**Kick-off memo: wind-up tin walking robot**

Gift and museum shops are asking us for a small wind-up robot that looks like a pressed tin toy of the 1950s. It has a box head with an antenna, two arms with claws and two feet that really step. Buyers are adult collectors. They wind it, watch it cross a table and put it back on the shelf. It carries the 14+ mark.

We plan 50,000 a year. Our presses have room for that, but bench hours are scarce, so every hand operation has to earn its place. Factory cost should stay under €6, packed.

What it has to do:

- Fit a box of 105 × 55 × 55 mm inside (height, width, depth), with the arms set anywhere forward of hanging and the key lying beside it.
- Weigh no more than 70 g without the key, for the postage band of our largest mail-order customer.
- Walk for at least 10 s and 100 mm on one full winding, on a smooth, level table, at no more than four steps a second.
- With a quarter of the winding used, still give 3 N mm at the shaft that works the legs.
- Stand in every phase of its stride on that table, so that it never stops by falling over.
- Need no more than 50 N mm at the key. People wind until it stops, and that must do no harm.
- Swing its arms as it walks, and let the owner pose each arm by hand without damage.

It lives indoors, in dry rooms. It mates with nothing but its key and the table. Repair by the owner is not expected.

We have a press shop with a tool room, sheet printing and painting, injection moulding and assembly benches. Our usual suppliers cover zinc casting, turned and headed parts, springs, gears, sintered parts, rubber, plating, small electric motors and packaging.

The designer's answer:

**What one step costs**

At the limit of 70 g the robot weighs 0.69 N; I expect about 58 g, or 0.57 N. If a crank with a throw of 1.6 mm lifts the body over the standing foot, the peak torque is 0.57 × 1.6 = 0.9 N mm. The 3 N mm asked for leaves a factor of three for friction and dust.

**Feet that lift, not feet that roll**

Soles with one-way rollers would keep both feet down, but each needs wheels, axles and pawls, all fitted by hand. I let the feet step instead. Each leg is a plate hung on an eccentric outside the clockwork, and a pin 17.2 mm above the crank guides it in a slot. The sole lies 17.7 mm below the eccentric, so the foot lifts 2 × 1.6 = 3.2 mm and travels 3.2 × (17.2 + 17.7) / 17.2 = 6.5 mm fore and aft. Allowing for slip, I count on 4.5 mm a step.

**Standing on one foot**

The soles begin 6.2 mm from the middle plane, where the weight hangs, so a plain sole would let the robot tip toward the lifted foot at every step. Each sole therefore has two prongs, 3.6 mm wide, that reach 3.5 mm past the middle. The feet mirror each other, and the half turn between the cranks keeps the prongs apart: when they pass at one height, their edges are still about 1.5 mm apart fore and aft.

Leg and sole are one piece of 0.5 mm galvanised DX51D. The foot cap's tabs fold into pockets 0.25 mm deep, so the robot stands on the flat sole.

**A spring that ends its own winding**

The mainspring is a strip of 0.2 × 5.2 × 373 mm. About 350 mm of it lies in coils, so three turns give 206,000 × (5.2 × 0.2³ / 12) × 18.8 / 350 = 38.4 N mm, and I reckon with 39 as the coils close. The bending stress is 39 / (5.2 × 0.2² / 6) = 1,125 MPa. A 0.25 mm strip of the same length would lie solid after about 2.15 turns and already ask 54 N mm at the key, which is over the limit.

The spring has eleven turns at rest. Wound solid on the 5.4 mm core it has about fourteen, so it stops the key after three turns without a separate stop. A spring click between arbor and main wheel slips while winding and drives afterwards.

**Why six to one**

A 48-tooth wheel drives an 8-tooth pinion on the crankshaft, module 0.4.

- At four to one, the spring would stall after about 21 steps, or 95 mm: too short.
- At eight to one, the 26 N mm left at a little over two turns gives 3.25 N mm at the crank, and hardly any friction is allowed.
- At six to one it gives 4.3 N mm, so 31% may be lost. Three turns hold 18 crank turns, of which about 15 are usable: 30 steps.

**Holding the pace**

Left alone, the spring would race. An air vane is quiet, but at 8 mm radius and 475 rpm it moves at 0.4 m/s, where its drag takes microwatts, while the surplus is tens of milliwatts. So a second wheel of 40 teeth drives a ten-pointed brass star, and a sintered steel pallet rocks against it. I estimate 95 crank rpm fully wound, or 3.2 steps a second.

**The works between two plates**

Two 0.5 mm galvanised plates stand 8.2 mm apart. The shafts run in plain holes with 0.05 mm of play, shaved after piercing so that these small teeth stay in mesh. At full winding the tooth force is 39 / 9.6 = 4.1 N, which needs no ball bearings.

The cost aim shows here. One brass pinion serves three shafts, and one headed spindle serves three places. The two eccentrics are the same acetal moulding, pressed on opposite flats of the crankshaft, so nobody has to time the legs. The main wheel is stamped from 0.8 mm DC01, and the second wheel is moulded in acetal. The guide pins stand on dimples 0.6 mm high, which keep their 0.35 mm rivet heads out of the works.

**Arms that swing and can be posed**

Fixing the arm to its drive would be cheaper, but posing it would then force the leg. Instead, a 5.5 mm lever on each shoulder stub follows a slot in its leg. The leg's 1.6 mm each way swings it asin(1.6 / 5.5) = 17° each way. A wave washer presses the arm on the stub with 28 N; at a friction of 0.15 it slips near 20 N mm. The arm's own weight asks about 0.5 N mm. The stub turns in a brass bush 8 mm long, which bears it right up to the lever.

**A skin without screws**

The skin is 0.25 mm DC01, painted. There are roughly 13,000 mm² of it, so 0.4 mm sheet would add about 15 g and pass 70 g. Screws lose too: 0.25 mm does not hold even one 0.35 mm pitch of an M1.6 thread. Each torso side instead has seven lugs that fold into windows of the front and back panels. A strap closes the crotch and carries the motor. The head is a folded shell with its own back and lid, and the ears' tabs pin the lid.

**Tools for 50,000**

Panels, plates and levers are stamped. Arm shells, ears and foot caps are drawn, so their edges are well rounded. Shafts, pins and bushes are cold headed, with their collars as stops for pressed parts. Only the pinion and the antenna's knob are turned, from C360 brass. The wave washers, the M2 washers and the spring's rivet are bought. There are no cables or hoses.

**Closing it once**

The shafts go into the frame, then the spring, then the second plate. Eccentrics, legs, rings, covers and foot caps follow. The motor is oiled and tried now, because folded tabs break when they are reopened. The bush, stub, lever and arm are fitted to each side while an anvil still reaches the rivets. The head goes on the front panel, front and back go round the motor, then the strap, and the sides close it all.

**Check against the memo**

- Box: met. Of the 105 × 55 × 55 mm inside, it takes little enough: it is 94 mm high, 49.4 mm wide, and about 51 mm deep at worst, with one arm forward and the other straight up. The key, 24.2 mm wide and 4.6 mm thick, fits in front of the face and chest, where some 15 mm is free, between the arms, which stand 36.4 mm apart.
- Mass: 58 g estimated; to be weighed.
- Walk: about 13 s and 135 mm estimated; to be tested.
- Pace: 3.2 steps a second estimated; to be tested.
- 3 N mm at the leg shaft: there if losses stay under 31%; to be tested.
- Standing on a level table: the prongs reach past the middle on both feet; to be tested in every phase. On a 10° slope it can fall.
- Key torque: the spring asks about 39 N mm, and the drag of the slipping click comes on top; to be tested. The limit of 50 leaves 11 N mm for that drag, which has to be worked out before release; if it is more, the click needs thinner fingers.
- Winding to the stop: the coils lie solid, and any further torque pulls on the spring's outer loop; to be tested with a strong hand.
- Arms: met for the swing, 17° each way; the slip torque is to be tested.
- Cost: not costed, so the €6 is open until parts, packing and bench minutes are priced. Shared pinions, spindles and eccentrics, folded lugs and one flat arm back for both sides serve it.
- 14+ mark: not in the model yet; it has to go on the robot's print or its box.

These weak spots remain:

- There is no start lever, so the feet must be held while winding.
- The right arm has to be turned some 45° forward before the key goes in, and the key may still brush the shoulder's rim.
- A key forced backward can damage the main wheel's teeth, at an estimated 250 N mm. This isn't settled: either the key must be made to slip below that, or the shops must be asked whether a warning in the box will do.
- The torso cannot be opened for repair.
- The antenna bends aside at about 3 N.

design.py (build123d, millimetres) builds the pieces and their assembly, and ends with product, the parts list, where each made piece names the folder of its shop programs. Its other words: bodies: what moves as one, the first standing still; joins: how the copies of a body hold; joints: a tree, each at 0 in the pose drawn; after: joints that move first; holds_by: the pair that keeps a setting, or hand, or load; lifted: off the floor for this move; loops: pins that close a linkage; couples: gears, screws, belts and cables; followers: pushed along until they touch; springs: their two ends; order: each copy with the way it comes from, and how far; show: about six seconds of the product at work; along: threaded on before the wire is fixed; beside: lies by the product; pushed: stays until it is moved on; bends: pressed aside as the other moves; yearly: how many are made in a year; spec: the ratings, loads, sizes and flows of such a product; drives: what moves each axis; balances: it walks, flies, swims or balances; tolerances: datums, sizes and fits that matter, by piece. Part 1 of 2:

FILE: design.py
"""Wind-up tin walking robot, lying on its back: +x toward its feet, +y to its left, +z out of its chest."""
from functools import cache
from math import acos, asin, atan2, cos, degrees, dist, hypot, pi, radians, sin, sqrt, tan

from build123d import *


# Sheet
TIN, TIN_R, TIN_TAB_R = 0.25, 0.25, 0.15
PLATE, PLATE_R, PLATE_TAB_R = 0.5, 0.4, 0.25
TAB_W, TAB_PLAY, LEAD_IN = 2.4, 0.3, 0.3
POCKET, POCKET_ROOM = TIN, 0.5  # a folded tab lies flush in a pocket so deep, with so much room at its tip

# Torso: corners of the side (x, z), from the nape over the chest to the back, and the lugs along each edge
TORSO = [(-37, 3.5), (-37, 26), (-20, 34), (-5, 34), (0, 29), (0, 3.5), (-3.5, 0), (-33.5, 0)]
TOP, CHEST, BELLY, WAIST, UNDER, SEAT, BACK, NAPE = range(8)
LUGS = {TOP: [12.5], CHEST: [4.5, 15], BELLY: [7.5], WAIST: [3.5], BACK: [7, 23]}
TORSO_HALF, RIM = 16.5, 2.4
PANEL_HALF, FLAP, FLAP_ANGLE, FLAP_END = 13.3, 2.2, 20, 0.9
LUG, WINDOW_IN, WINDOW_OUT, NICK_W, NICK_TO = 0.55, 0.45, 0.7, 0.9, 12.2
GRILLE_Y, GRILLE_W, GRILLE_L, GRILLE_AT = 9.3, 3.2, 13, 10
METER_W, METER_L, METER_AT, EMBOSS_H, BOSS_R = 11.2, 9.4, 8.4, 0.75, 0.5
LIP, LIP_FROM, TONGUE_HALF, FORK_HALF, FORK_L = 1.5, 7.6, 6.6, 4.6, 4
KEY_HOLE = 6.5
STRAP_X, STRAP_HALF, STRAP_WALL, STRAP_END, STRAP_NOTCH = 0.7, 5, 3, 1.6, 4.4
STAY_HALF, STAY_BACK, STAY_CROTCH, STAY_L, STAY_TINE = 10, 0.9, 1.5, 6, 2.2

# Head
HEAD_Z, HEAD_HALF, HEAD_DEEP, CROWN_X, CHIN_X = 16, 12.3, 10, -58, -40
HEAD_R, HEAD_BACK_R, NECK_IN, NECK_TAB, LID_RISE, LID_SKIRT = 0.75, 3.75, 2.4, 3, 1.2, 2.5
CLASP_AT, CLASP_L, LID_REAR = 6, 2.5, 3.8
VISOR_X, VISOR_H, VISOR_SLOPE = -51.9, 0.55, 35
VISOR = dict(half=10.6, high=10.4, nose=3, rise=2.5, r=1.2)
EYES = dict(half=7.3, high=5, nose=4.1, rise=3, r=0.4)
MOUTH_X, MOUTH_L, MOUTH_R, MOUTH_H = -43.6, 19.4, 1.6, 0.75
EAR_X, EAR_R, EAR_H, EAR_EDGE, DOME_R, DOME_H, EAR_TAB, EAR_TAB_L = -48.6, 5.3, 3.3, 0.9, 3.9, 1.9, 2, 1.6
TIP_BORE, STEM_L, STEM_FOOT, STEM_FOOT_H = 1.65, 16, 3.2, 0.6
TIP_L, TIP_D, TIP_WAIST, TIP_COLLAR, TIP_BORE_L = 4.6, 4.6, 2.8, 3.5, 3

# Arms, in their own plane: the shoulder at the origin, the upper arm along x
SHOULDER, ARM_Y, ARM_BACK, ARM_RIM = (-24, 15.3), 18.2, 0.4, 0.35
UPPER_ARM, FOREARM, ELBOW_BEND = 17.8, 14.3, 75
DRUMS = {"shoulder": (7.2, 6.1, 4.4, 0.5), "elbow": (5.3, 5.6, 2.8, 0.7), "claw": (5.4, 5.6, 3.1, 0.8)}  # radius, height, dish radius, dish depth
DRUM_EDGE, UPPER_W, FORE_W, BAR_H, BAR_EDGE, BLEND = 1.3, 6.8, 6.4, 4.9, 0.9, 0.8
JAW_AT, JAW_W, JAW_ANGLE, JAW_EDGE, ARM_TAB_L = 2.1, 3, 36, 0.6, 1.4
ARM_POSE = {"Right": 31, "Left": 103}
STUB_D, STUB_TAIL, STUB_COLLAR, STUB_FLATS, LEVER_SQUARE = 3, 2, 6, 5, 2.2
BUSH_D, BUSH_FLANGE, BUSH_FLANGE_T, BUSH_RIM = 4.2, 7, 0.6, 5.2
LEVER, LEVER_T, LEVER_Y, PIN_D, PIN_COLLAR, PIN_TIP_Y, PIN_POINT, RIVET_H = 5.5, 0.8, 8.8, 2, 3, 5, (0.5, 0.9), 0.35
WAVE_WASHER, WASHER = (3.2, 7, 0.6), (2.2, 5, 0.3)  # bore, outside, height; the washer is ISO 7089 M2, and the wave washer a ring of its fitted height

# Legs, from the middle of their eccentric: x down the leg, z forward
LEG_Y, LEG_L, LEG_HALF = 6.2, 17.7, 5.7
LEG_FLANGE, LEG_FLANGE_X = 2, (-5.5, 5.2)  # they end above the cover's tabs, so that the foot's cap can be lifted on
SOLE_OUT, HEEL, TOE, HEEL_R, TOE_R = 18.1, -15.5, 14, 1.6, 4.6
PRONGS, PRONG_W, PRONG_TIP = (9.4, -9.8), 3.6, -3.5
FOOT_TABS, FOOT_TAB_W, FOOT_TAB_L = {"in": (6.15, -6.6), "out": (6.15, -8.4)}, 1.9, 3
CAP_IN, CAP_H, CAP_EDGE, CAP_HEEL_R, TOE_FROM, TOE_ARC = 0.2, 5.4, 2.4, 2.8, 4, 24
COVER_Y, COVER_HALF, COVER_R, COVER_X, COVER_TAB_X, COVER_TAB = 13, 5.1, 0.6, (-5.5, 14), 6.8, (2.7, 2)

# Motor, seen from the right: (x, z), and w across toward the right
MODULE, SHIFT, BACKLASH, MAIN_TEETH, SECOND_TEETH, PINION_TEETH, PINION_TIP = 0.4, 0.4, 0.05, 48, 40, 8, 2.1
ARBOR, THROW, GUIDE_SPAN, CRANK_POSE = (-13.5, 16), 1.6, 17.2, 8
FRAME_IN, FRAME_TOP, FOOT_L, FOOT_Z, COVER_FOOT_Z = 4.1, -33.5, 7.5, 8.9, 10.4
DIMPLE_D, DIMPLE_H = 3.6, 0.6  # the guide pins stand on dimples, which keep their rivets out of the works
SHAFT_D, SHAFT_END, SHAFT_FLAT, SHAFT_COLLAR, PIVOT_D, PIVOT_OUT = 1.8, 1.5, 0.25, 2.6, 1.3, 0.55
PLAY, PIVOT_PLAY, END_PLAY = 0.1, 0.05, 0.15  # the train's holes are shaved, so that its meshes keep a contact ratio over 1.1
METAL_GRIP, ACETAL_GRIP, RING_GRIP = 0.07, 0.05, 0.08  # interference; knurls are drawn plain, at their crests
PINION_BORE, PINION_W, PINION_SEAT, PINION_SEAT_L, STOP_W = 1.85, (-3.9, -0.2), 3.2, 0.75, (-0.2, 0.3)
SQUARE, SQUARE_R, SQUARE_POINT, ARBOR_END, CORE_D, ARBOR_SEAT, ARBOR_TAIL = 2.4, 0.4, (1.2, 1.2), 16, 5.4, 3.2, 2.2
COLLAR_D, COLLAR_BORE, RECESS_D, RECESS = 4.6, 2.25, 3.2, 0.5
HOOK_R, HOOK_WAY, GROOVE_W, GROOVE_DEEP, GROOVE_FLARE, COIL_PLAY = 0.5, 0, 0.45, 1, 20, 0.02
SPRING_T, SPRING_W, SPRING_HALF_TURNS, SPRING_PITCH = 0.2, 5.2, 21, 0.46
EYE_R, EYE_CLOSE, LAP, LAP_RIVET = 1.1, 35, 3.4, 1.2
MAIN_W, MAIN_T, SECOND_T = -2.2, 0.8, 0.7
CLICK_T, CLICK_HUB, CLICK_R, CLICK_W, CLICK_L, CLICK_SLOT, CLICK_TIP, CLICK_DIP, WINDOWS, WINDOW_ARC = 0.25, 2.7, 4.9, 2.2, 4.8, 1, 2, 12, 6, 34
STAR_TEETH, STAR_R, STAR_ROOT, STAR_POINT, STAR_T = 10, 5.5, 3.2, 0.3, 1.2
PALLET_SPAN, NOSE_AT, NOSE_R, NOSE_ANGLE, NOSE_WEDGE, PALLET_T, BOB_R, BOB_AT = 7.2, 4.35, 0.25, 45, 33, 3.4, 2.3, 6
ESCAPE_WAY, PALLET_WAY, POST_WAY, POST_AT, HUB_D = 235, -18, 122, 13.2, 3.4
ECCENTRIC_D, ECCENTRIC_FLANGE, SHAFT_HALF, RING_D, RING_T = 6.4, 9.6, 8.4, 6, 0.2

# Key
KEY_T, KEY_SOCKET, KEY_SHANK, KEY_NECK, KEY_GUSSET = 1, SQUARE + 0.2, 25, 8, 6
WING_R, WING_SPAN, WING_HOLE, WING_WAIST = 5.6, 13, 5.2, 4
KEY_AT = (-56, 37.5)


def polar(r, angle, about=(0, 0)):
    return about[0] + r * cos(radians(angle)), about[1] + r * sin(radians(angle))


MAIN_CENTRES = MODULE * (MAIN_TEETH + PINION_TEETH) / 2
CRANK = polar(MAIN_CENTRES, 0, ARBOR)
SECOND = polar(MAIN_CENTRES, 180, ARBOR)
ESCAPE = polar(MODULE * (SECOND_TEETH + PINION_TEETH) / 2, ESCAPE_WAY, SECOND)
PALLET = polar(PALLET_SPAN, PALLET_WAY, ESCAPE)
POST = polar(POST_AT, POST_WAY, ARBOR)
GUIDE = polar(GUIDE_SPAN, 180, CRANK)
FRAME_OUT, FRAME_FOOT = FRAME_IN + PLATE, STRAP_X - TIN
ELBOW = (UPPER_ARM, 0)
CLAW = polar(FOREARM, ELBOW_BEND, ELBOW)
STEM_D, KNURL_D, ARBOR_KNURL_D = TIP_BORE + METAL_GRIP, PINION_BORE + METAL_GRIP, COLLAR_BORE + METAL_GRIP
CORNERS, LEVER_CORNERS = ((across - 2 * SQUARE_R) * sqrt(2) + 2 * SQUARE_R + 0.02 for across in (SQUARE, LEVER_SQUARE))  # rounds that hold the squares
FLANGE_Y, RING_Y = (STRAP_HALF + 0.35, LEG_Y - 0.05), LEG_Y + PLATE + 0.1
SIDE_AHEAD, SIDE_BEHIND = HEAD_DEEP - HEAD_R - TIN, HEAD_DEEP - HEAD_BACK_R - TIN

# The outside faces that the folded pieces start from
STRAP_WEB = Plane((STRAP_X + TIN, 0, 0), (0, -1, 0), (-1, 0, 0))
FACE = Plane((0, 0, HEAD_DEEP), (0, 1, 0), (0, 0, -1))
HEAD_BACK = Plane((0, 0, -HEAD_DEEP), (0, -1, 0), (0, 0, 1))
HEAD_TOP = Plane((CROWN_X - LID_RISE, 0, 0), (0, 1, 0), (1, 0, 0))
LEG_PLATE = Plane((0, LEG_Y + PLATE, 0), (1, 0, 0), (0, -1, 0))
COVER_WEB = Plane((0, COVER_Y, 0), (1, 0, 0), (0, -1, 0))


# Sheet-metal features. A wall lies from z = 0 to t of its plane; an edge is a plane whose y points off the wall.
def outline(corners):
    """A face through corners (u, v) or (u, v, radius)."""
    with BuildSketch() as sketch:
        Polygon(*[c[:2] for c in corners], align=None)
        for c in corners:
            if len(c) > 2 and c[2]:
                fillet(sketch.vertices().sort_by_distance(c[:2])[0], c[2])
    return sketch.face()


def box(u0, u1, v0, v1, r=0):
    """Corners of a rectangle, rounded at v1."""
    return [(u0, v0), (u1, v0), (u1, v1, r), (u0, v1, r)]


def rectangle(width, length, r):
    return [(s * width / 2, t * length / 2, r) for s, t in ((-1, -1), (1, -1), (1, 1), (-1, 1))]


def square(across, r):
    return rectangle(across, across, r)


def wall(plane, corners, t=TIN, mode=Mode.ADD):
    extrude(plane * outline(corners), amount=t, dir=plane.z_dir, mode=mode)


def pierce(plane, corners, t=TIN):
    wall(plane, corners, t, Mode.SUBTRACT)


def edge(plane, u, v, way=90):
    return Plane(plane.location * Pos(u, v) * Rot(0, 0, way - 90))


def setback(angle, t=TIN, r=TIN_R):
    return (r + t * (angle > 0)) * tan(radians(abs(angle)) / 2)


def fold(at, spans, angle, t=TIN, r=TIN_R):
    """Bends the spans of an edge toward its +z (or -z), and gives the plane of the next wall."""
    axis = Axis(at.from_local_coords((0, 0, t + r if angle > 0 else -r)), at.x_dir if angle > 0 else -at.x_dir)
    for a, b in spans:
        section = Face(Wire.make_polygon([at.from_local_coords(p) for p in ((a, 0, 0), (b, 0, 0), (b, 0, t), (a, 0, t))]))
        revolve(section, axis, abs(angle))
    lift = Pos(0, 0, t + r if angle > 0 else -r)
    return Plane(at.location * lift * Rot(angle, 0, 0) * lift.inverse())


def tab_blank(through, length, t=TIN, r=TIN_TAB_R):
    """The length of a tab before it is folded."""
    return through - r + pi / 2 * (r + t / 2) + length


def tab(at, width, through, length, way, folded, t=TIN, r=TIN_TAB_R):
    """A round-ended tab that passes through other sheet and is folded flat on it, toward +z (way 1) or -z (way -1)."""
    half = width / 2
    if not folded:
        return wall(at, box(-half, half, 0, tab_blank(through, length, t, r), 0.45 * width), t)
    wall(at, box(-half, half, 0, through - r), t)
    wall(fold(edge(at, 0, through - r), [(-half, half)], 90 * way, t, r), box(-half, half, 0, length, 0.45 * width), t)


def slot(width, way, t=TIN, r=TIN_TAB_R):
    """The slot for a tab: its width along u, and along v the tab's sheet with room for its fold."""
    half, (v0, v1) = (width + TAB_PLAY) / 2, (-0.05, t + r) if way > 0 else (-r, t + 0.05)
    return [(u, v, t / 2) for u, v in ((-half, v0), (half, v0), (half, v1), (-half, v1))]


def emboss(plane, u, v, width, length, high=EMBOSS_H, r=BOSS_R, t=TIN):
    """A flat-topped boss with walls at 45 degrees, raised on the outside (-z) of a wall."""
    for lift, mode in ((0, Mode.ADD), (t, Mode.SUBTRACT)):
        base = edge(plane, u, v).offset(lift)
        foot, top = (outline(rectangle(width + 2 * g, length + 2 * g, r + g)) for g in (high, 0))
        loft([base * foot, base.offset(-high) * top], ruled=True, mode=mode)


def turned(profile, mode=Mode.ADD):
    """Revolves corners (r, z) or (r, z, radius) about z."""
    revolve(Plane.XZ * outline(profile), Axis.Z, mode=mode)


def steps(*rows):
    """The profile of a stepped pin: its first z, then (diameter, z up to which it runs) for each step."""
    corners, z = [(0, rows[0])], rows[0]
    for d, to in rows[1:]:
        corners += [(d / 2, z), (d / 2, to)][corners[-1][0] == d / 2:]
        z = to
    return corners + [(0, z)]


def led_in(profile, *ends):
    """The same with a chamfer at its start (0) or its end (-1)."""
    profile = list(profile)
    if -1 in ends:
        r, z = profile[-2]
        profile[-2:-1] = [(r, z - LEAD_IN), (r - 0.6 * LEAD_IN, z)]
    if 0 in ends:
        r, z = profile[1]
        profile[1:2] = [(r - 0.6 * LEAD_IN, z), (r, z + LEAD_IN)]
    return profile


def pointed(profile, tip, length):
    """The same with a cone of that length at its end, down to the diameter tip."""
    r, z = profile[-2]
    return [*profile[:-2], (r, z - length), (tip / 2, z), profile[-1]]


def creases(part):
    """The sharp edges above a form's rim."""
    sharp = []
    for e in part.edges():
        normals = [f.normal_at(e @ 0.5) for f in part.faces() if e in f.edges()]
        if e.bounding_box().max.Z > 0.01 and normals[0].dot(normals[-1]) < 0.995:
            sharp.append(e)
    return sharp


# Torso
def torso_edge(k):
    """Start, direction and length of an edge of the torso's side, and the angles that it turns through at both ends."""
    way = lambda i: degrees(atan2(TORSO[(i + 1) % 8][1] - TORSO[i % 8][1], TORSO[(i + 1) % 8][0] - TORSO[i % 8][0]))
    return TORSO[k], way(k), dist(TORSO[k], TORSO[(k + 1) % 8]), (way(k - 1) - way(k)) % 360, (way(k) - way(k + 1)) % 360


def facet(k):
    """The plane of a panel along that edge: u to the left, v along the edge, z inward."""
    (x, z), way, *_ = torso_edge(k)
    return Plane((x, 0, z), (0, 1, 0), (sin(radians(way)), 0, -cos(radians(way))))


def make_left_side(folded=True):
    inset = TIN + TIN_R
    with BuildPart() as side:
        with BuildSketch():
            Polygon(*TORSO[::-1], align=None)
            offset(amount=-inset, kind=Kind.INTERSECTION)
            with Locations(SHOULDER):
                Circle((BUSH_D + PLAY) / 2, mode=Mode.SUBTRACT)
        extrude(amount=TIN)
        for k in range(8):
            start, way, length, before, after = torso_edge(k)
            span = setback(before) + TIN, length - setback(after) - TIN
            rim = fold(edge(Plane.XY, *polar(inset, way - 90, start), way + 90), [span], 90)
            wall(rim, box(*span, 0, RIM - inset, TIN))
            for at in LUGS.get(k, []):
                lug = edge(rim, at, RIM - inset)
                if folded:
                    wall(fold(lug, [(-TAB_W / 2, TAB_W / 2)], 90), box(-TAB_W / 2, TAB_W / 2, 0, LUG, TIN))
                else:
                    wall(lug, box(-TAB_W / 2, TAB_W / 2, 0, LUG + pi / 2 * (TIN_R + TIN / 2), TIN))
    return side.part


def make_right_side(folded=True):
    with BuildPart() as side:
        add(make_left_side(folded))
        mirror(about=Plane.XY, mode=Mode.REPLACE)
        with Locations(ARBOR):
            Hole(KEY_HOLE / 2)
    return side.part


def panel(facets):
    """A run of facets whose edge flaps tuck under the rims of the sides, with a T-shaped window for each lug."""
    half = (TAB_W + TAB_PLAY) / 2
    for k in facets:
        plane, (_, _, length, before, after) = facet(k), torso_edge(k)
        wall(plane, box(-PANEL_HALF, PANEL_HALF, setback(before), length - setback(after)))
        if k != facets[-1]:
            fold(edge(plane, 0, length - setback(after)), [(-PANEL_HALF, PANEL_HALF)], after)
        for s in (1, -1):
            root = edge(plane, s * PANEL_HALF, 0, 90 - 90 * s)
            ends, lugs = sorted((-s * FLAP_END, -s * (length - FLAP_END))), sorted(-s * at for at in LUGS.get(k, []))
            cuts = [ends[0], *(at + d for at in lugs for d in (-half, half)), ends[1]]
            flap = fold(root, zip(cuts[::2], cuts[1::2]), FLAP_ANGLE)
            wall(flap, box(*ends, 0, FLAP, 0.5))
            for at in lugs:
                pierce(flap, box(at - half, at + half, 0, WINDOW_OUT, TIN / 2))
                pierce(root, box(at - half, at + half, 0, -WINDOW_IN, TIN / 2))
                pierce(root, box(at - NICK_W / 2, at + NICK_W / 2, 0, NICK_TO - PANEL_HALF, 0.45 * NICK_W))


def hem(at):
    """The lower edge of a panel: a lip at each side, and a tongue whose fork lies between motor and strap."""
    for s in (1, -1):
        span = sorted((s * LIP_FROM, s * PANEL_HALF))
        wall(fold(at, [span], 45), box(*span, 0, LIP, 0.7))
        pierce(at, box(s * TONGUE_HALF, s * LIP_FROM, 0, -0.6, 0.45))
    reach = STRAP_X * sqrt(2)
    wall(at, box(-TONGUE_HALF, TONGUE_HALF, 0, reach, TIN))
    tines = [sorted((s * (TAB_W + TAB_PLAY) / 2, s * FORK_HALF)) for s in (1, -1)]
    fork = fold(edge(at, 0, reach), tines, 45)
    for span in tines:
        wall(fork, box(*span, 0, FORK_L, 0.7))


def chest_bosses():
    return [(0, METER_AT, METER_W, METER_L), (GRILLE_Y, GRILLE_AT, GRILLE_W, GRILLE_L), (-GRILLE_Y, GRILLE_AT, GRILLE_W, GRILLE_L)]


def make_front_panel(embossed=True):
    with BuildPart() as front:
        panel([TOP, CHEST, BELLY, WAIST])
        hem(edge(facet(WAIST), 0, torso_edge(WAIST)[2] - setback(45)))
        middle, ahead = HEAD_Z - TORSO[TOP][1], (SIDE_AHEAD - SIDE_BEHIND) / 2
        for way, reach, v in ((180, HEAD_HALF, ahead), (0, HEAD_HALF, ahead), (90, HEAD_DEEP, 0)):  # for the neck's tabs
            pierce(edge(facet(TOP), *polar(NECK_IN - reach, way, (0, middle + v)), way), slot(NECK_TAB, 1))
        for boss in chest_bosses() if embossed else []:
            emboss(facet(CHEST), *boss)
    return front.part


def make_back_panel():
    with BuildPart() as back:
        panel([SEAT, BACK, NAPE])
        hem(edge(facet(SEAT), 0, setback(45), -90))
        # A fork from the nape straddles the motor's top and takes the push of the key.
        root, gap = edge(facet(NAPE), 0, torso_edge(NAPE)[2] - STAY_BACK), FRAME_OUT + END_PLAY
        pierce(root, box(-STAY_HALF - 0.6, STAY_HALF + 0.6, STAY_BACK, 0))
        tine = lambda s: [(s * STAY_HALF, 0), (s * (gap + STAY_TINE), STAY_L, 0.8), (s * gap, STAY_L, 1), (s * gap, STAY_CROTCH, 0.5)]
        wall(fold(root, [(-STAY_HALF, STAY_HALF)], 90), [*tine(1), *tine(-1)[::-1]])
    return back.part


def motor_tabs():
    """The z of each tab under the motor (its face toward the crank), and the way that it is folded."""
    return [(CRANK[1] + COVER_FOOT_Z, 1, 1), (CRANK[1] + FOOT_Z, 1, -1), (CRANK[1] - FOOT_Z, -1, 1)]


def make_strap():
    """The crotch strap: a channel under the motor, its ends bent up over the panels' tongues."""
    web = STRAP_WEB
    over = STRAP_X - TIN * tan(radians(22.5))
    rear, front = TORSO[SEAT][1] + over + setback(45), TORSO[UNDER][1] - over - setback(45)
    half = STRAP_HALF - TIN - TIN_R
    with BuildPart() as strap:
        wall(web, box(-half, half, rear, front))
        for z, way in ((front, 90), (rear, -90)):
            wall(fold(edge(web, 0, z, way), [(-half, half)], 45), box(-half, half, 0, STRAP_END, 1))
        for s in (1, -1):
            a, b = sorted((-s * (rear + 1 - CRANK[1]), -s * (front - 1 - CRANK[1])))
            side = fold(edge(web, s * half, CRANK[1], 90 - 90 * s), [(a, b)], 90)
            wall(side, box(a, b, 0, STRAP_WALL, 0.5))
            pierce(side, box(-STRAP_NOTCH / 2, STRAP_NOTCH / 2, STRAP_WALL, 0.7, 1.5))  # for the crankshaft
        for z, out, way in motor_tabs():
            pierce(edge(web, 0, z, 90 * out), slot(TAB_W, out * way, PLATE, PLATE_TAB_R))
    return strap.part


# Head, built about its upright axis: z = 0 is its middle
def neck(at, half, folded=None):
    """A wall's lower edge: a mitred flange at 45 degrees, a low collar, and a tab for the torso's top."""
    slope, narrow = NECK_IN * sqrt(2) - setback(45) - setback(-45), half - NECK_IN + TIN
    flange = fold(at, [(-half, half)], 45)
    wall(flange, [(-half, 0), (half, 0), (narrow, slope), (-narrow, slope)])
    collar, high = fold(edge(flange, 0, slope), [(-narrow, narrow)], -45), TORSO[TOP][0] - CHIN_X - NECK_IN - setback(-45)
    wall(collar, box(-narrow, narrow, 0, high))
    if folded is not None:
        tab(edge(collar, 0, high), NECK_TAB, TIN, 2, 1, folded)


def goggles(half, high, nose, rise, r, grow):
    """An outline of the visor, notched for the nose, grown all round."""
    low, lean = high / 2 + grow, grow * hypot(nose, rise) / nose
    foot, corner = nose - (lean - grow) * nose / rise, max(r + grow, 0.15)
    return outline([(-high / 2 - grow, -half - grow, corner), (low, -half - grow, corner), (low, -foot, 0.4), (high / 2 - rise + lean, 0, 0.4),
                    (low, foot, 0.4), (low, half + grow, corner), (-high / 2 - grow, half + grow, corner)])


@cache
def face_relief(skin):
    """Visor frame and mouth, as solids on the face's outside (skin 0) or inside (skin TIN)."""
    base, run, less = Plane((VISOR_X, 0, HEAD_DEEP - skin)), VISOR_H / tan(radians(VISOR_SLOPE)), skin * tan(radians(VISOR_SLOPE / 2))
    with BuildPart() as relief:
        loft([base * goggles(**VISOR, grow=-less), base.offset(VISOR_H) * goggles(**VISOR, grow=-less - run)], ruled=True)
        loft([base * goggles(**EYES, grow=less), base.offset(VISOR_H) * goggles(**EYES, grow=less + run)], ruled=True, mode=Mode.SUBTRACT)
        with BuildSketch(Plane((MOUTH_X, 0, HEAD_DEEP + MOUTH_H - MOUTH_R))):
            SlotOverall(MOUTH_L - 2 * skin, 2 * (MOUTH_R - skin), rotation=90)
            split(bisect_by=Plane.YZ)
        revolve(axis=Axis((MOUTH_X, 0, HEAD_DEEP + MOUTH_H - MOUTH_R), (0, 1, 0)))
        split(bisect_by=base)
    return relief.part


def ear_slots(depth):
    """The slots for the ears' tabs, so deep under the head's sides."""
    for s in (1, -1):
        for way in (1, -1):
            pierce(Plane((EAR_X + way * EAR_R, s * (HEAD_HALF - depth), 0), (0, 0, s * way), (0, -s, 0)), slot(EAR_TAB, 1))


def head_shell(folded, pierced=True):
    """Face and both sides in one."""
    face = FACE
    half, chin, deep = HEAD_HALF - HEAD_R - TIN, CHIN_X - setback(45), SIDE_AHEAD + SIDE_BEHIND
    with BuildPart() as shell:
        wall(face, box(-half, half, CROWN_X, chin))
        neck(edge(face, 0, chin), half)
        for s in (1, -1):
            span = sorted((-s * CROWN_X, -s * chin))
            side = fold(edge(face, s * half, 0, 90 - 90 * s), [span], 90, TIN, HEAD_R)
            wall(side, box(*span, 0, deep))
            neck(edge(side, -s * chin, deep / 2, 90 + 90 * s), deep / 2, folded)
        if pierced:
            ear_slots(0)
    return shell.part


def make_head(folded=True, pierced=True):
    with BuildPart() as head:
        add(head_shell(folded, pierced))
        add(face_relief(0))
        add(face_relief(TIN), mode=Mode.SUBTRACT)
    return head.part


def make_head_back(folded=True):
    """It closes the head last: its wings slip inside the sides, and the lid's clasps fold over its upper edge."""
    back = HEAD_BACK
    half, chin = HEAD_HALF - HEAD_BACK_R - 2 * TIN, CHIN_X - setback(45)
    with BuildPart() as rear:
        wall(back, box(-half, half, CROWN_X, chin))
        neck(edge(back, 0, chin), half, folded)
        for s in (1, -1):
            span = sorted((-s * CROWN_X, -s * chin))
            wall(fold(edge(back, s * half, 0, 90 - 90 * s), [span], 90, TIN, HEAD_BACK_R), box(*span, 0, 1, 0.7))
    return rear.part


def make_head_top(folded=True):
    """A lid whose front skirt sits on the face's edge. The long skirts go inside, where the ears' tabs pin them while the back is open."""
    top = HEAD_TOP
    half, front, deep, rear = HEAD_HALF - 2 * TIN - TIN_R, HEAD_DEEP - TIN - TIN_R, HEAD_DEEP - 2 * TIN - TIN_R, HEAD_BACK_R - 0.5
    with BuildPart() as lid:
        wall(top, [(-half, -deep, rear), (half, -deep, rear), (half, front, TIN), (-half, front, TIN)])
        with Locations(top):
            Hole((STEM_D + PLAY) / 2)
        for v, way, w, length, r in ((front, 90, half - TIN, LID_RISE - TIN - TIN_R, TIN), (-deep, -90, LID_REAR, LID_SKIRT, 0.7)):
            wall(fold(edge(top, 0, v, way), [(-w, w)], 90), box(-w, w, 0, length, r))
        for s in (1, -1):
            span = sorted((-s * (deep - TIN), s * (SIDE_BEHIND - 1.2)))
            skirt = fold(edge(top, s * half, 0, 90 - 90 * s), [span], 90)
            wall(skirt, box(*span, 0, EAR_X + EAR_R - top.origin.X + 1.2, 1.5))
            tab(edge(top, s * CLASP_AT, -deep, -90), TAB_W, HEAD_DEEP - deep, CLASP_L, 1, folded)
        ear_slots(TIN)
    return lid.part


def ear_form(skin):
    """A ring with a dome in it."""
    ball = (DOME_R ** 2 + DOME_H ** 2) / (2 * DOME_H)
    low, top = EAR_H + DOME_H - ball, EAR_H - skin
    foot = sqrt((ball - skin) ** 2 - (top - low) ** 2)
    with BuildPart() as form:
        with BuildSketch(Plane.XZ) as section:
            with BuildLine():
                Polyline((0, low + ball - skin), (0, 0), (EAR_R - skin, 0), (EAR_R - skin, top), (foot, top))
                RadiusArc((0, low + ball - skin), (foot, top), ball - skin)
            make_face()
            fillet(section.vertices().sort_by_distance((EAR_R, top))[0], EAR_EDGE - skin)
            fillet(section.vertices().sort_by_distance((foot, top))[0], 2 * TIN + skin)
        revolve(axis=Axis.Z)
    return form.part


def make_ear(folded=True):
    with BuildPart() as ear:
        add(ear_form(0))
        add(ear_form(TIN), mode=Mode.SUBTRACT)
        for s in (1, -1):
            tab(Plane((s * EAR_R, 0, 0), (0, s, 0), (-s, 0, 0)), EAR_TAB, 2 * TIN, EAR_TAB_L, 1, folded)
    return ear.part


def rivet_tail(shank, head):
    """The length of shank that is upset into a head."""
    return RIVET_H * (head / shank) ** 2


def stem_profile(staked=True):
    tail = [-TIN - RIVET_H, (1.6 * STEM_D, -TIN)] if staked else [-TIN - rivet_tail(STEM_D, 1.6 * STEM_D)]
    return led_in(steps(*tail, (STEM_D, 0), (STEM_FOOT, STEM_FOOT_H), (STEM_D, STEM_L)), -1)


def make_antenna_stem(staked=True):
    """An ornament, riveted in the lid: some 3 N at its tip bend it aside."""
    with BuildPart() as stem:
        turned(stem_profile(staked))
    return stem.part


def tip_profile():
    """Outside of the antenna's knob, (r, z) from its collar to its flared end."""
    return [(TIP_COLLAR / 2 - 0.2, 0), (TIP_COLLAR / 2, 0.2), (TIP_COLLAR / 2, 0.8), (TIP_WAIST / 2, 1.7), (TIP_D / 2, TIP_L - 0.8), (TIP_D / 2, TIP_L - 0.3), (TIP_D / 2 - 0.3, TIP_L)]


def make_antenna_tip():
    bore = TIP_BORE / 2
    with BuildPart() as tip:
        turned([(0, TIP_BORE_L + bore / tan(radians(59))), (bore, TIP_BORE_L), (bore, 0), *tip_profile(), (0, TIP_L)])
    return tip.part


# Arms
def jaw(grow):
    """The claw's open mouth."""
    x, half = JAW_AT - grow, JAW_W / 2 + grow * tan(radians(45 - JAW_ANGLE / 2))
    far = half + 6 * tan(radians(JAW_ANGLE))
    return edge(Plane.XY, *CLAW, ELBOW_BEND + 90) * outline([(x, -half, 0.4 + grow), (x + 6, -far), (x + 6, far), (x, half, 0.4 + grow)])


def bars(skin):
    return [(edge(Plane.XY, 0, 0), UPPER_ARM, UPPER_W - 2 * skin), (edge(Plane.XY, *ELBOW, ELBOW_BEND + 90), FOREARM, FORE_W - 2 * skin)]


@cache
def arm_form(skin):
    """Three drums with dished faces, two lower bars between them, and the claw's mouth."""
    places = list(zip(((0, 0), ELBOW, CLAW), DRUMS.values()))
    with BuildPart() as form:
        for plane, length, width in bars(skin):
            section = Plane(plane.origin, plane.y_dir, plane.x_dir) * outline(box(-width / 2, width / 2, 0, BAR_H - skin, BAR_EDGE - skin))
            extrude(section, amount=length, dir=plane.x_dir)
        for (at, (r, high, dish, sunk)), way in zip(places, (180, ELBOW_BEND / 2 - 90, ELBOW_BEND)):
            top, lean = high - skin, skin * tan(radians(17.5))
            corners = [(0, 0), (r - skin, 0), (r - skin, top, DRUM_EDGE - skin), (dish + lean, top, 0.9 - skin), (dish + lean - sunk / tan(radians(35)), top - sunk, 0.5 + skin), (0, top - sunk)]
            extrude(edge(Plane.XY, *at) * Face(Wire.make_circle(dish + 0.5)), amount=high, mode=Mode.SUBTRACT)
            revolve(Pos(at) * Rot(90, way, 0) * outline(corners), Axis((*at, 0), (0, 0, 1)))
        fillet(creases(form.part), BLEND + skin)
        extrude(jaw(skin), amount=2 * BAR_H, dir=(0, 0, 1), mode=Mode.SUBTRACT)
        fillet(creases(form.part), JAW_EDGE - skin)
    return form.part


def arm_tabs():
    """Where each tab leaves the shell's wall: (x, y), and the way that points inward."""
    rim = lambda at, drum, way: (polar(DRUMS[drum][0], way, at), way + 180)
    return [rim((0, 0), "shoulder", 130), rim((0, 0), "shoulder", -110), rim(ELBOW, "elbow", ELBOW_BEND / 2 - 90), rim(ELBOW, "elbow", ELBOW_BEND / 2 + 89),
            (polar(JAW_AT, ELBOW_BEND, CLAW), ELBOW_BEND + 180)]


def make_right_arm(folded=True):
    with BuildPart() as arm:
        add(arm_form(0))
        add(arm_form(TIN), mode=Mode.SUBTRACT)
        for at, way in arm_tabs():
            tab(Plane((*at, 0), (*polar(1, way - 90), 0), (*polar(1, way), 0)), EAR_TAB, ARM_BACK, ARM_TAB_L, 1, folded)
    return arm.part


def make_left_arm(folded=True):
    with BuildPart() as arm:
        add(make_right_arm(folded))
        mirror(about=Plane.XY, mode=Mode.REPLACE)
    return arm.part


def make_arm_back():
    """Flat, so that one blank serves both arms."""
    with BuildPart() as back:
        with BuildSketch() as plan:
            for at, (r, *_) in zip(((0, 0), ELBOW, CLAW), DRUMS.values()):
                with Locations(at):
                    Circle(r + ARM_RIM)
            for plane, length, width in bars(-ARM_RIM):
                with Locations(plane.location):
                    Rectangle(length, width, align=(Align.MIN, Align.CENTER))
            add(jaw(-ARM_RIM), mode=Mode.SUBTRACT)
            fillet(plan.vertices().sort_by_distance(polar(FOREARM, ELBOW_BEND, CLAW))[:2], JAW_EDGE)
            Circle((STUB_D + PLAY) / 2, mode=Mode.SUBTRACT)
        extrude(amount=ARM_BACK)
        for at, way in arm_tabs():
            half = (EAR_TAB + TAB_PLAY) / 2
            pierce(edge(Plane.XY, *at, way), box(-half, half, -1.2, TIN + TIN_TAB_R, TIN), ARM_BACK)
    return back.part


STUB_SQUARE = LEVER_SQUARE, SQUARE_R, LEVER_Y - LEVER_T, LEVER_Y
BUSH_Y = LEVER_Y + PLAY, TORSO_HALF + RIVET_H
COLLAR_Y, WASHER_Y = BUSH_Y[1] + PLAY, ARM_Y + ARM_BACK + WAVE_WASHER[2]


def stub_profile(staked=True, seat=LEVER_SQUARE - PLAY):
    """From inside: rivet, square for the lever, journal, collar, the arm's pivot, and a tail that is spun over the washer.
    The washer sits on the pivot's shoulder, which sets the wave washer's height."""
    lever, clamp = LEVER_Y - LEVER_T, WASHER_Y + WASHER[2]
    middle = [(seat, LEVER_Y), (STUB_D, COLLAR_Y), (STUB_COLLAR, ARM_Y), (STUB_D, WASHER_Y)]
    if staked:
        return steps(lever - RIVET_H, (1.6 * LEVER_SQUARE, lever), *middle, (STUB_TAIL, clamp), (1.6 * STUB_TAIL, clamp + RIVET_H))
    return steps(lever - rivet_tail(LEVER_SQUARE, 1.6 * LEVER_SQUARE), (LEVER_SQUARE, lever), *middle, (STUB_TAIL, clamp + rivet_tail(STUB_TAIL, 1.6 * STUB_TAIL)))


def make_shoulder_stub(staked=True):
    """The flats of its collar lie along the lever: a fork on them steers the arm pin to its slot while the side goes on."""
    with BuildPart() as stub:
        turned(stub_profile(staked))
        wall(Plane.XY.offset(LEVER_Y - LEVER_T), square(LEVER_SQUARE, SQUARE_R), LEVER_T)
        for s in (1, -1):
            pierce(Plane.XY.offset(COLLAR_Y), box(-STUB_COLLAR, STUB_COLLAR, s * STUB_FLATS / 2, s * STUB_COLLAR), ARM_Y - COLLAR_Y)
    return stub.part


def bush_outside(staked=True):
    """(r, z) from the bush's inner end, over its flange, to the rim that is rolled over the side."""
    bore, flange = STUB_D + PLAY, TORSO_HALF - TIN
    tail = [(BUSH_D, TORSO_HALF), (BUSH_RIM, BUSH_Y[1])] if staked else [(BUSH_D, TORSO_HALF + RIVET_H * (BUSH_RIM ** 2 - bore ** 2) / (BUSH_D ** 2 - bore ** 2))]
    return steps(BUSH_Y[0], (BUSH_D, flange - BUSH_FLANGE_T), (BUSH_FLANGE, flange), *tail)[1:-1]


def make_shoulder_bush(staked=True):
    """A long eyelet in the side. It bears the stub right up to the lever, so that the leg's push cannot cock it."""
    outside, bore = bush_outside(staked), (STUB_D + PLAY) / 2
    with BuildPart() as bush:
        turned([(bore, BUSH_Y[0]), *outside, (bore, outside[-1][1])])
    return bush.part


def make_lever():
    with BuildPart() as lever:
        with BuildSketch():
            Circle(3)
            with Locations((LEVER, 0)):
                Circle(2.6)
            make_hull()
            add(outline(square(LEVER_SQUARE + 0.05, SQUARE_R)), mode=Mode.SUBTRACT)
            with Locations((LEVER, 0)):
                Circle((PIN_D + 0.05) / 2, mode=Mode.SUBTRACT)
        extrude(amount=LEVER_T)
    return lever.part


def riveted(shank, plate, staked):
    """The first steps of a pin that stands on a plate's face, z = 0, and is riveted behind it."""
    return [-plate - RIVET_H, (1.6 * shank, -plate), (shank, 0)] if staked else [-plate - rivet_tail(shank, 1.6 * shank), (shank, 0)]


def arm_pin_profile(staked=True):
    """Its long point finds the leg's slot from 0.8 aside."""
    return pointed(steps(*riveted(PIN_D, LEVER_T, staked), (PIN_COLLAR, 0.6), (PIN_D, LEVER_Y - LEVER_T - PIN_TIP_Y)), *PIN_POINT)


def guide_pin_profile(staked=True):
    """Collar behind the leg, journal, and a shoulder that stops the push-on ring."""
    foot = FRAME_OUT + DIMPLE_H
    return led_in(steps(*riveted(SHAFT_END, PLATE, staked), (PIN_COLLAR, LEG_Y - PLAY - foot), (PIN_D, RING_Y - foot), (SHAFT_END, RING_Y + 1 - foot)), -1)


def make_arm_pin(staked=True):
    with BuildPart() as pin:
        turned(arm_pin_profile(staked))
    return pin.part


def make_guide_pin(staked=True):
    with BuildPart() as pin:
        turned(guide_pin_profile(staked))
    return pin.part


def make_washer(bore, outside, thick):
    with BuildPart() as washer:
        with BuildSketch():
            Circle(outside / 2)
            Circle(bore / 2, mode=Mode.SUBTRACT)
        extrude(amount=thick)
    return washer.part


# Legs: the left one is drawn, and the right one is its mirror image
SOLE = Plane((LEG_L, 0, 0), (0, 0, 1), (-1, 0, 0))  # u forward, v outward, z up the leg
ARM_SLOT, HIP_D = (SHOULDER[0] - CRANK[0], SHOULDER[1] - LEVER - CRANK[1]), ECCENTRIC_D + 2 * PLAY


def sole_pockets():
    """(u, v, width, length) of the pocket under each tab of the cap; it runs out through the tab's notch."""
    length = FOOT_TAB_L + POCKET_ROOM + 1
    middle = CAP_IN + TIN + TIN_TAB_R + length / 2 - 1
    return [(at, v, FOOT_TAB_W + TAB_PLAY, length) for side, v in (("in", LEG_Y + middle), ("out", SOLE_OUT - middle)) for at in FOOT_TABS[side]]


def sole(pockets):
    inner, notch, (front, rear) = LEG_Y + PLATE + PLATE_R, (FOOT_TAB_W + TAB_PLAY) / 2 + POCKET, FOOT_TABS["in"]
    with BuildPart() as plate:
        wall(SOLE, [(HEEL, LEG_Y, HEEL_R), (rear - notch, LEG_Y), (rear - notch, inner, TIN), (front + notch, inner, TIN), (front + notch, LEG_Y),
                    (TOE, LEG_Y, TOE_R), (TOE, SOLE_OUT, TOE_R), (HEEL, SOLE_OUT, HEEL_R)], PLATE)
        for at in PRONGS:
            wall(SOLE, box(at - PRONG_W / 2, at + PRONG_W / 2, LEG_Y + 2, PRONG_TIP, 0.48 * PRONG_W), PLATE)
        for u, v, width, length in sole_pockets() if pockets else []:
            emboss(Plane(SOLE.offset(PLATE).origin, -SOLE.x_dir, -SOLE.z_dir), -u, v, width, length, POCKET, 0.45 * width, PLATE)
        for u0, u1, v0, v1 in [(rear - notch, front + notch, LEG_Y - 1, inner), *((at - notch, at + notch, SOLE_OUT + 1, SOLE_OUT - CAP_IN - TIN - TIN_TAB_R) for at in FOOT_TABS["out"])]:
            pierce(SOLE, box(u0, u1, v0, v1, TIN), PLATE + POCKET)
    return plate.part


def leg_holes():
    """Corners (x, z, radius) of the slots for the arbor, the guide pin and the arm pin."""
    pin = PIN_D + PLAY
    slots = [((-MAIN_CENTRES, 0), 2 * THROW + ARBOR_SEAT + 0.6, ARBOR_SEAT + 1.6), ((0.5 - GUIDE_SPAN, 0), 2 * THROW + 1.6 + pin, pin), (ARM_SLOT, pin, 2.4 + pin)]
    return [[(x + u, z + v, r) for u, v, r in rectangle(along, across, 0.49 * min(along, across))] for (x, z), along, across in slots]


def make_left_leg(pockets=True, pierced=True):
    """A shallow channel round the cover, with the sole bent up from its end."""
    plate = LEG_PLATE
    ankle, top, half = LEG_L - PLATE - PLATE_R, ARM_SLOT[0] - 2.6, LEG_HALF - PLATE - PLATE_R
    with BuildPart() as leg:
        wall(plate, [(ankle, -half), (ankle, half), (-14, half, 3), (top, 2, 2), (top, ARM_SLOT[1] - 3.6, 2), (-18, ARM_SLOT[1] - 3.6, 2), (-12, -half, 3)], PLATE)
        if pierced:
            with Locations(plate):
                Hole(HIP_D / 2)
            for corners in leg_holes():
                pierce(plate, corners, PLATE)
        for s in (1, -1):
            reach = (COVER_TAB[0] + TAB_PLAY) / 2
            pierce(edge(plate, COVER_TAB_X, s * COVER_HALF, -90 * s), box(-reach, reach, -1, TIN + TIN_TAB_R + 0.1, TIN / 2), PLATE)
            span = sorted(s * x for x in LEG_FLANGE_X)
            wall(fold(edge(plate, 0, s * half, 90 * s), [span], -90, PLATE, PLATE_R), box(*span, 0, LEG_FLANGE - PLATE - PLATE_R, 0.6), PLATE)
        fold(edge(plate, ankle, 0, 0), [(-half, half)], -90, PLATE, PLATE_R)
        add(sole(pockets))
    return leg.part


def mirrored(left):
    with BuildPart() as right:
        add(left)
        mirror(about=Plane.XZ, mode=Mode.REPLACE)
    return right.part


def make_right_leg():
    return mirrored(make_left_leg())


def make_leg_cover(folded=True):
    web = COVER_WEB
    rise = 0.15  # its edges stand on the bends of the leg's flanges
    half, deep = COVER_HALF - COVER_R - TIN, COVER_Y - LEG_Y - PLATE - COVER_R - TIN - rise
    with BuildPart() as cover:
        wall(web, box(*COVER_X, -half, half))
        for s in (1, -1):
            span = sorted(s * x for x in COVER_X)
            side = fold(edge(web, 0, s * half, 90 * s), [span], 90, TIN, COVER_R)
            wall(side, box(*span, 0, deep, 0.5))
            tab(edge(side, s * COVER_TAB_X, deep), COVER_TAB[0], PLATE + rise, COVER_TAB[1], 1, folded)
    return cover.part


@cache
def cap_form(skin):
    """The cap's plan, raised to its height, falling in an arc toward the toe, and rounded all round."""
    gap, rim = CAP_IN + skin, LEG_L - PLATE
    with BuildPart() as form:
        wall(SOLE.offset(PLATE), [(HEEL + gap, LEG_Y + gap, CAP_HEEL_R - skin), (TOE - gap, LEG_Y + gap, TOE_R - gap),
                                  (TOE - gap, SOLE_OUT - gap, TOE_R - gap), (HEEL + gap, SOLE_OUT - gap, CAP_HEEL_R - skin)], 2 * CAP_H)
        with BuildSketch(Plane.XZ):
            with Locations((rim - CAP_H + TOE_ARC, TOE_FROM)):
                Circle(TOE_ARC - skin)
                Rectangle(2 * (TOE_ARC - skin), 2 * TOE_ARC, align=(Align.CENTER, Align.MAX))
        extrude(amount=-2 * SOLE_OUT, mode=Mode.INTERSECT)
        fillet([e for e in form.edges() if e.bounding_box().max.X < rim - 1 and not (e.geom_type == GeomType.LINE and abs(e.center().Z - TOE_FROM) < 0.01)], CAP_EDGE - skin)
    return form.part


def make_left_foot(folded=True):
    with BuildPart() as cap:
        add(cap_form(0))
        add(cap_form(TIN), mode=Mode.SUBTRACT)
        pierce(SOLE, box(-COVER_HALF - PLAY, COVER_HALF + PLAY, LEG_Y, COVER_Y + PLAY, COVER_R + TIN), 2 * CAP_H)
        for s, y, places in ((1, LEG_Y + CAP_IN, FOOT_TABS["in"]), (-1, SOLE_OUT - CAP_IN, FOOT_TABS["out"])):
            for z in places:
                tab(Plane((LEG_L - PLATE, y, z), (0, 0, s), (0, s, 0)), FOOT_TAB_W, PLATE - POCKET, FOOT_TAB_L, 1, folded)
    return cap.part


def make_right_foot(folded=True):
    return mirrored(make_left_foot(folded))


def frame_outline():
    mid, half = CRANK[1], FOOT_Z - PLATE_R
    return [(FRAME_FOOT, mid - half), (FRAME_FOOT, mid + half), (FRAME_FOOT - FOOT_L - 1, mid + half, 1), (POST[0] + 2, POST[1] + 2.5, 2), (POST[0] - 4, POST[1] + 2.5, 2),
            (FRAME_TOP + PLATE_R, mid + half, 1), (FRAME_TOP + PLATE_R, ESCAPE[1] - 2, 1), (PALLET[0] - 6, PALLET[1] - 2.5, 2), (PALLET[0] + 3, PALLET[1] - 2.5, 2), (FRAME_FOOT - FOOT_L - 1, mid - half, 1)]


def pillars():
    """The frame's three flanges: a point on each one's inner face, the way that it looks outward, and its span from there."""
    tang = FRAME_FOOT - FOOT_L + 2.4
    return [((tang, CRANK[1] + FOOT_Z), 90, (-2.4, FOOT_L - 2.4)), ((tang, CRANK[1] - FOOT_Z), -90, (2.4 - FOOT_L, 2.4)), ((FRAME_TOP, CRANK[1] + 3), 180, (-3.5, 3.5))]


def bearings(arbor_d):
    """Place and size of the train's holes in a plate."""
    return [(at, d + PIVOT_PLAY) for at, d in ((ARBOR, arbor_d), (CRANK, SHAFT_D), (SECOND, PIVOT_D), (ESCAPE, PIVOT_D), (PALLET, PIVOT_D))]


def plate_holes(s, arbor_d, formed):
    """The dimple and the holes of the plate at +w or -w. Before it is formed it has no dimple, and its bearings have stock for shaving."""
    inside = lambda at: Plane((*at, s * FRAME_IN), z_dir=(0, 0, s))
    if formed:
        for lift, mode in ((PLATE, Mode.ADD), (0, Mode.SUBTRACT)):
            with Locations(inside(GUIDE).offset(lift)):
                Cone(DIMPLE_D / 2 + DIMPLE_H, DIMPLE_D / 2, DIMPLE_H, align=(Align.CENTER, Align.CENTER, Align.MIN), mode=mode)
    holes = [(at, d - PLAY * (not formed)) for at, d in bearings(arbor_d)] + [(POST, SHAFT_END + 0.05)] + [(GUIDE, SHAFT_END + 0.05)] * formed
    for at, d in holes:
        extrude(inside(at) * Face(Wire.make_circle(d / 2)), amount=PLATE + DIMPLE_H, mode=Mode.SUBTRACT)

def make_motor_frame(folded=True, formed=True):
    plate, across = Plane.XY.offset(-FRAME_OUT), 2 * FRAME_IN - PLATE_R
    with BuildPart() as frame:
        wall(plate, frame_outline(), PLATE)
        plate_holes(-1, ARBOR_TAIL, formed)
        for at, way, span in pillars():
            pillar = fold(edge(plate, *polar(-PLATE_R, way, at), way), [span], 90, PLATE, PLATE_R)
            wall(pillar, box(*span, 0, across, PLATE / 2), PLATE)
            tab(edge(pillar, 0, across), TAB_W, PLATE, 1.6, 1, folded, PLATE, PLATE_TAB_R)
            if way != 180:
                tab(edge(pillar, max(span, key=abs), FRAME_IN - PLATE_R, 90 - way), TAB_W, 2 * TIN, 3, 1, folded, PLATE, PLATE_TAB_R)
    return frame.part


def make_motor_plate(folded=True, formed=True):
    plate, foot = Plane.XY.offset(FRAME_IN), 3
    reach = CRANK[1] + COVER_FOOT_Z - PLATE_R
    with BuildPart() as cover:
        wall(plate, [(FRAME_FOOT, CRANK[1] - FOOT_Z - 2, 1), (FRAME_FOOT, reach), (FRAME_FOOT - foot - 0.5, reach, 0.4), (FRAME_FOOT - foot - 0.5, reach + 1, 0.4), (POST[0] - 4, POST[1] + 2.5, 2),
                     (FRAME_TOP - 2, CRANK[1] + FOOT_Z - 1, 2), (FRAME_TOP - 2, ESCAPE[1] - 1.5, 2), (PALLET[0] - 7, PALLET[1] - 2.5, 2), (PALLET[0] + 3, PALLET[1] - 2.5, 2)], PLATE)
        plate_holes(1, ARBOR_SEAT, formed)
        for at, way, _ in pillars():
            pierce(edge(plate, *at, way), slot(TAB_W, -1, PLATE, PLATE_TAB_R), PLATE)
        flange = fold(edge(plate, FRAME_FOOT, reach), [(-foot, 0)], -90, PLATE, PLATE_R)
        wall(flange, box(-foot, 0, 0, FRAME_IN + 2.5, 0.5), PLATE)
        tab(edge(flange, 0, FRAME_IN - PLATE_R, 0), TAB_W, 2 * TIN, 2, 1, folded, PLATE, PLATE_TAB_R)
    return cover.part


@cache
def gear(teeth, shift, tip=None):
    """An involute wheel of 20 degrees, a tooth on +x."""
    pitch = MODULE * teeth / 2
    base, root, tip = pitch * cos(radians(20)), pitch - MODULE * (1.25 - shift), tip or pitch + MODULE * (1 + shift)
    roll = lambda r: tan(a := acos(min(base / r, 1))) - a
    half = lambda r: degrees((MODULE * (pi / 2 + 2 * shift * tan(radians(20))) - BACKLASH) / (2 * pitch) + roll(pitch) - roll(r))
    low = max(base, root)
    edges = []
    for k in range(teeth):
        at = lambda r, s, k=k: polar(r, k * 360 / teeth + s * half(r))
        for s in (-1, 1):
            edges.append(Edge.make_three_point_arc(at(low, s), at((low + tip) / 2, s), at(tip, s)))
            if low > root:
                edges.append(Edge.make_line(at(root, s), at(low, s)))
        edges += [Edge.make_line(at(tip, -1), at(tip, 1)), Edge.make_line(at(root, 1), at(root, -1, (k + 1) % teeth))]
    return Face(Wire(edges))


def teeth(face, z0, z1):
    extrude(Plane.XY.offset(z0) * face, amount=z1 - z0, dir=(0, 0, 1))


CLICK_Z, CORE_FOOT, CORE_TOP = MAIN_W - 0.05 - CLICK_T, MAIN_W + MAIN_T + 0.05, FRAME_IN - END_PLAY
SPRING_Z, ARBOR_KNURL_Z = CORE_FOOT + PLAY, PLAY - CORE_TOP
HOOK_Z = SPRING_Z + SPRING_W / 2
FIRST_COIL, GROOVE_FLOOR = (CORE_D + SPRING_T) / 2 + COIL_PLAY, CORE_D / 2 - GROOVE_DEEP
HOOK_UNDERCUT = degrees(asin(HOOK_R / (FIRST_COIL - HOOK_R)))  # the hook points at the axis, so it is bent so much past square
HOOK_CENTRE = polar(FIRST_COIL - HOOK_R, HOOK_UNDERCUT)
ARBOR_SQUARES = [(SQUARE, SQUARE_R, CLICK_Z - RECESS + END_PLAY, CLICK_Z + CLICK_T), (SQUARE, SQUARE_R, LEG_Y + PLATE + 0.7, ARBOR_END)]


def arbor_profile(key=CORNERS):
    """From the left: tail, knurl for the collar, square for the click, seat of the main wheel, the spring's core, a journal that keeps the key out of the leg,
    and the key's square, which is pointed. The squares stand over their corners."""
    (*_, a0, a1), (*_, b0, b1) = ARBOR_SQUARES
    left = led_in(steps(-FRAME_OUT - 0.6, (ARBOR_TAIL, ARBOR_KNURL_Z), (ARBOR_KNURL_D, a0), (CORNERS, a1), (ARBOR_SEAT, CORE_FOOT), (CORE_D, CORE_TOP)), 0, -1)
    return pointed([*left[:-1], *steps(CORE_TOP, (ARBOR_SEAT, b0), (key, b1))[1:]], *SQUARE_POINT)


def groove():
    """Corners of the groove for the spring's hook, on +x: a flared back wall, and a driving wall whose lip is rounded to the hook's bend."""
    drive, lip, beyond = SPRING_T / 2 + COIL_PLAY, HOOK_R - SPRING_T / 2 - COIL_PLAY, CORE_D / 2 + HOOK_R
    back, bend = drive - GROOVE_W, 90 + HOOK_UNDERCUT
    crest = HOOK_CENTRE[0] + lip * tan(radians(bend / 2)), drive
    return [(beyond, back - (beyond - GROOVE_FLOOR) * tan(radians(GROOVE_FLARE))), (GROOVE_FLOOR, back, PLAY), (GROOVE_FLOOR, drive, PLAY),
            (*crest, lip), polar(2 * HOOK_R, bend, crest), (beyond, 2 * HOOK_R)]


def make_arbor():
    """A groove runs the length of the core, so that the spring slides on with its hook in it."""
    with BuildPart() as arbor:
        turned(arbor_profile())
        pierce(Plane.XY.offset(CORE_FOOT), groove(), CORE_TOP - CORE_FOOT)
        for size, r, start, end in ARBOR_SQUARES:
            with BuildSketch(Plane.XY.offset(start)):
                Circle(CORE_D)
                RectangleRounded(size, size, r, mode=Mode.SUBTRACT)
            extrude(amount=end - start, mode=Mode.SUBTRACT)
    return arbor.part


def make_arbor_collar():
    """It passes free over the arbor's tail and is pressed on the knurl. Its recess clears the click's square, and its rim holds the click on it."""
    with BuildPart() as collar:
        with BuildSketch(Plane.XY.offset(-CORE_TOP)):
            Circle(COLLAR_D / 2)
        extrude(amount=CORE_TOP + CLICK_Z)
        with Locations((0, 0, CLICK_Z)):
            CounterBoreHole(COLLAR_BORE / 2, RECESS_D / 2, RECESS)
    return collar.part


def make_main_wheel(shaved=True):
    inner, outer = CLICK_R - CLICK_W / 2 - 0.3, CLICK_R + CLICK_W / 2 + 0.7
    with BuildPart() as wheel:
        teeth(gear(MAIN_TEETH, -SHIFT), 0, MAIN_T)
        Hole((ARBOR_SEAT + PIVOT_PLAY - PLAY * (not shaved)) / 2)
        for k in range(WINDOWS):
            way = k * 360 / WINDOWS
            pierce(Plane.XY, [(*polar(r, way + a), 0.25) for r, a in ((inner, 0), (outer, 0), (outer, -WINDOW_ARC), (inner, -WINDOW_ARC - 2))], MAIN_T)
    return wheel.part


def make_click():
    """Two springy fingers on broad spokes; their tips dip into the main wheel's windows and push on the edges."""
    near, far, bend, back = CLICK_R - CLICK_W / 2, CLICK_R + CLICK_W / 2, 4 * CLICK_T, -CLICK_L - CLICK_W
    with BuildPart() as click:
        with BuildSketch():
            Circle(CLICK_HUB)
        extrude(amount=CLICK_T)
        for way in (90, -90):
            arm, throat = edge(Plane.XY, 0, 0, way), 0.48 * CLICK_SLOT
            wall(arm, [(-2.2, 0), (1, back, 2), (far, back, 3), (far, -CLICK_TIP), (near, -CLICK_TIP), (near, -CLICK_L, throat), (near - CLICK_SLOT, -CLICK_L, throat), (2.2, 0)], CLICK_T)
            finger = fold(edge(arm, 0, -CLICK_TIP), [(near, far)], CLICK_DIP, CLICK_T, bend)
            wall(finger, box(near, far, 0, (CLICK_TIP - (bend + CLICK_T) * sin(radians(CLICK_DIP))) / cos(radians(CLICK_DIP)) - 0.02, 0.3), CLICK_T)
        pierce(Plane.XY, square(SQUARE + 0.05, SQUARE_R), CLICK_T)
    return click.part


def follow(at, heading, legs):
    """Where a run of (straight, angle, radius) ends, and its heading there; a negative angle turns right."""
    for straight, angle, r in legs:
        side = 90 if angle > 0 else -90
        at = polar(r, heading + angle - side, polar(r, heading + side, polar(straight, heading, at)))
        heading += angle
    return at, heading


def spring_path():
    """The strip's middle line from the tip of its hook outward: its start and heading, then (straight, angle, radius) for each bend."""
    tip = GROOVE_FLOOR + PLAY
    start = polar(tip, HOOK_WAY), HOOK_WAY
    *coils, last = (round(FIRST_COIL + k * SPRING_PITCH / 2, 2) for k in range(SPRING_HALF_TURNS + 1))
    legs = [(HOOK_CENTRE[0] - tip, 90 + HOOK_UNDERCUT, HOOK_R), *((0, 180, r) for r in coils)]
    # The last coil runs out on a tangent, goes round the post and comes back to lie on itself.
    post, (at, heading) = polar(POST_AT, POST_WAY), follow(*start, legs)
    centre = polar(last, heading + 90, at)
    reach, way = dist(centre, post), degrees(atan2(post[1] - centre[1], post[0] - centre[0]))
    leave = way - degrees(acos((last - EYE_R) / reach)) + 90
    slant = (2 * EYE_R * cos(radians(EYE_CLOSE)) - SPRING_T - 0.02) / sin(radians(EYE_CLOSE))
    eye = [(sqrt(reach ** 2 - (last - EYE_R) ** 2), 180 + EYE_CLOSE, EYE_R), (slant, -EYE_CLOSE, EYE_R), (LAP, 0, 0)]
    return *start, [*legs, (0, (leave - heading) % 360, last), *eye]


def lap_rivet():
    """The plane of the lap's outer face at its rivet; z points off the strip."""
    start, heading, legs = spring_path()
    at, heading = follow(start, heading, [*legs[:-1], (LAP / 2, 0, 0)])
    return Plane((*polar(SPRING_T / 2, heading - 90, at), SPRING_W / 2), z_dir=(*polar(1, heading - 90), 0))


def make_mainspring():
    """Run down: the inner end is bent to a hook that lies in the arbor's groove, and the outer one is a riveted loop on the post.
    Its close coils lie solid on the thick core after three turns, at a strain of 0.006; the strip springs back from 0.007."""
    at, heading, legs = spring_path()
    sides = {1: [], -1: []}
    for straight, angle, r in legs:
        face = lambda s, *leg: polar(s * SPRING_T / 2, (end := follow(at, heading, [leg]))[1] - 90, end[0])
        for s, edges in sides.items():
            if straight:
                edges.append(Edge.make_line(face(s, 0, 0, 0), face(s, straight, 0, 0)))
            if angle:
                edges.append(Edge.make_three_point_arc(*(face(s, straight, angle * f, r) for f in (0, 0.5, 1))))
        at, heading = follow(at, heading, [(straight, angle, r)])
    ends = [Edge.make_line(sides[1][k] @ f, sides[-1][k] @ f) for k, f in ((0, 0), (-1, 1))]
    with BuildPart() as spring:
        extrude(Face(Wire([*sides[1], *sides[-1], *ends])), amount=SPRING_W, dir=(0, 0, 1))
        extrude(lap_rivet() * Face(Wire.make_circle((LAP_RIVET + 0.05) / 2)), amount=-3 * SPRING_T, mode=Mode.SUBTRACT)
    return spring.part


def make_spring_rivet():
    """A solid round-head rivet as set, its grip from z = 0 down."""
    grip, rim, high = 2 * SPRING_T + 0.02, 0.875 * LAP_RIVET, 0.6 * LAP_RIVET
    with BuildPart() as rivet:
        with BuildSketch(Plane.XZ):
            with BuildLine():
                Polyline((rim, 0), (LAP_RIVET / 2, 0), (LAP_RIVET / 2, -grip), (rim, -grip))
                TangentArc((0, -grip - high), (rim, -grip), tangent=(1, 0))
                Line((0, -grip - high), (0, high))
                TangentArc((0, high), (rim, 0), tangent=(1, 0))
            make_face()
        revolve(axis=Axis.Z)
    return rivet.part


def post_profile(staked=True):
    """Riveted in the frame, z = 0; a collar carries the spring's loop, and the plate takes its end."""
    rest = FRAME_IN + SPRING_Z
    return led_in(steps(*riveted(SHAFT_END, PLATE, staked), (SHAFT_D, rest - 0.6), (PIN_COLLAR, rest), (SHAFT_D, 2 * FRAME_IN), (SHAFT_END, 2 * FRAME_IN + PLATE + PIVOT_OUT)), -1)


def make_spring_post(staked=True):
    with BuildPart() as post:
        turned(post_profile(staked))
    return post.part


KNURL_W = PINION_W[0] + 0.5, STOP_W[1] + PALLET_T - 0.5
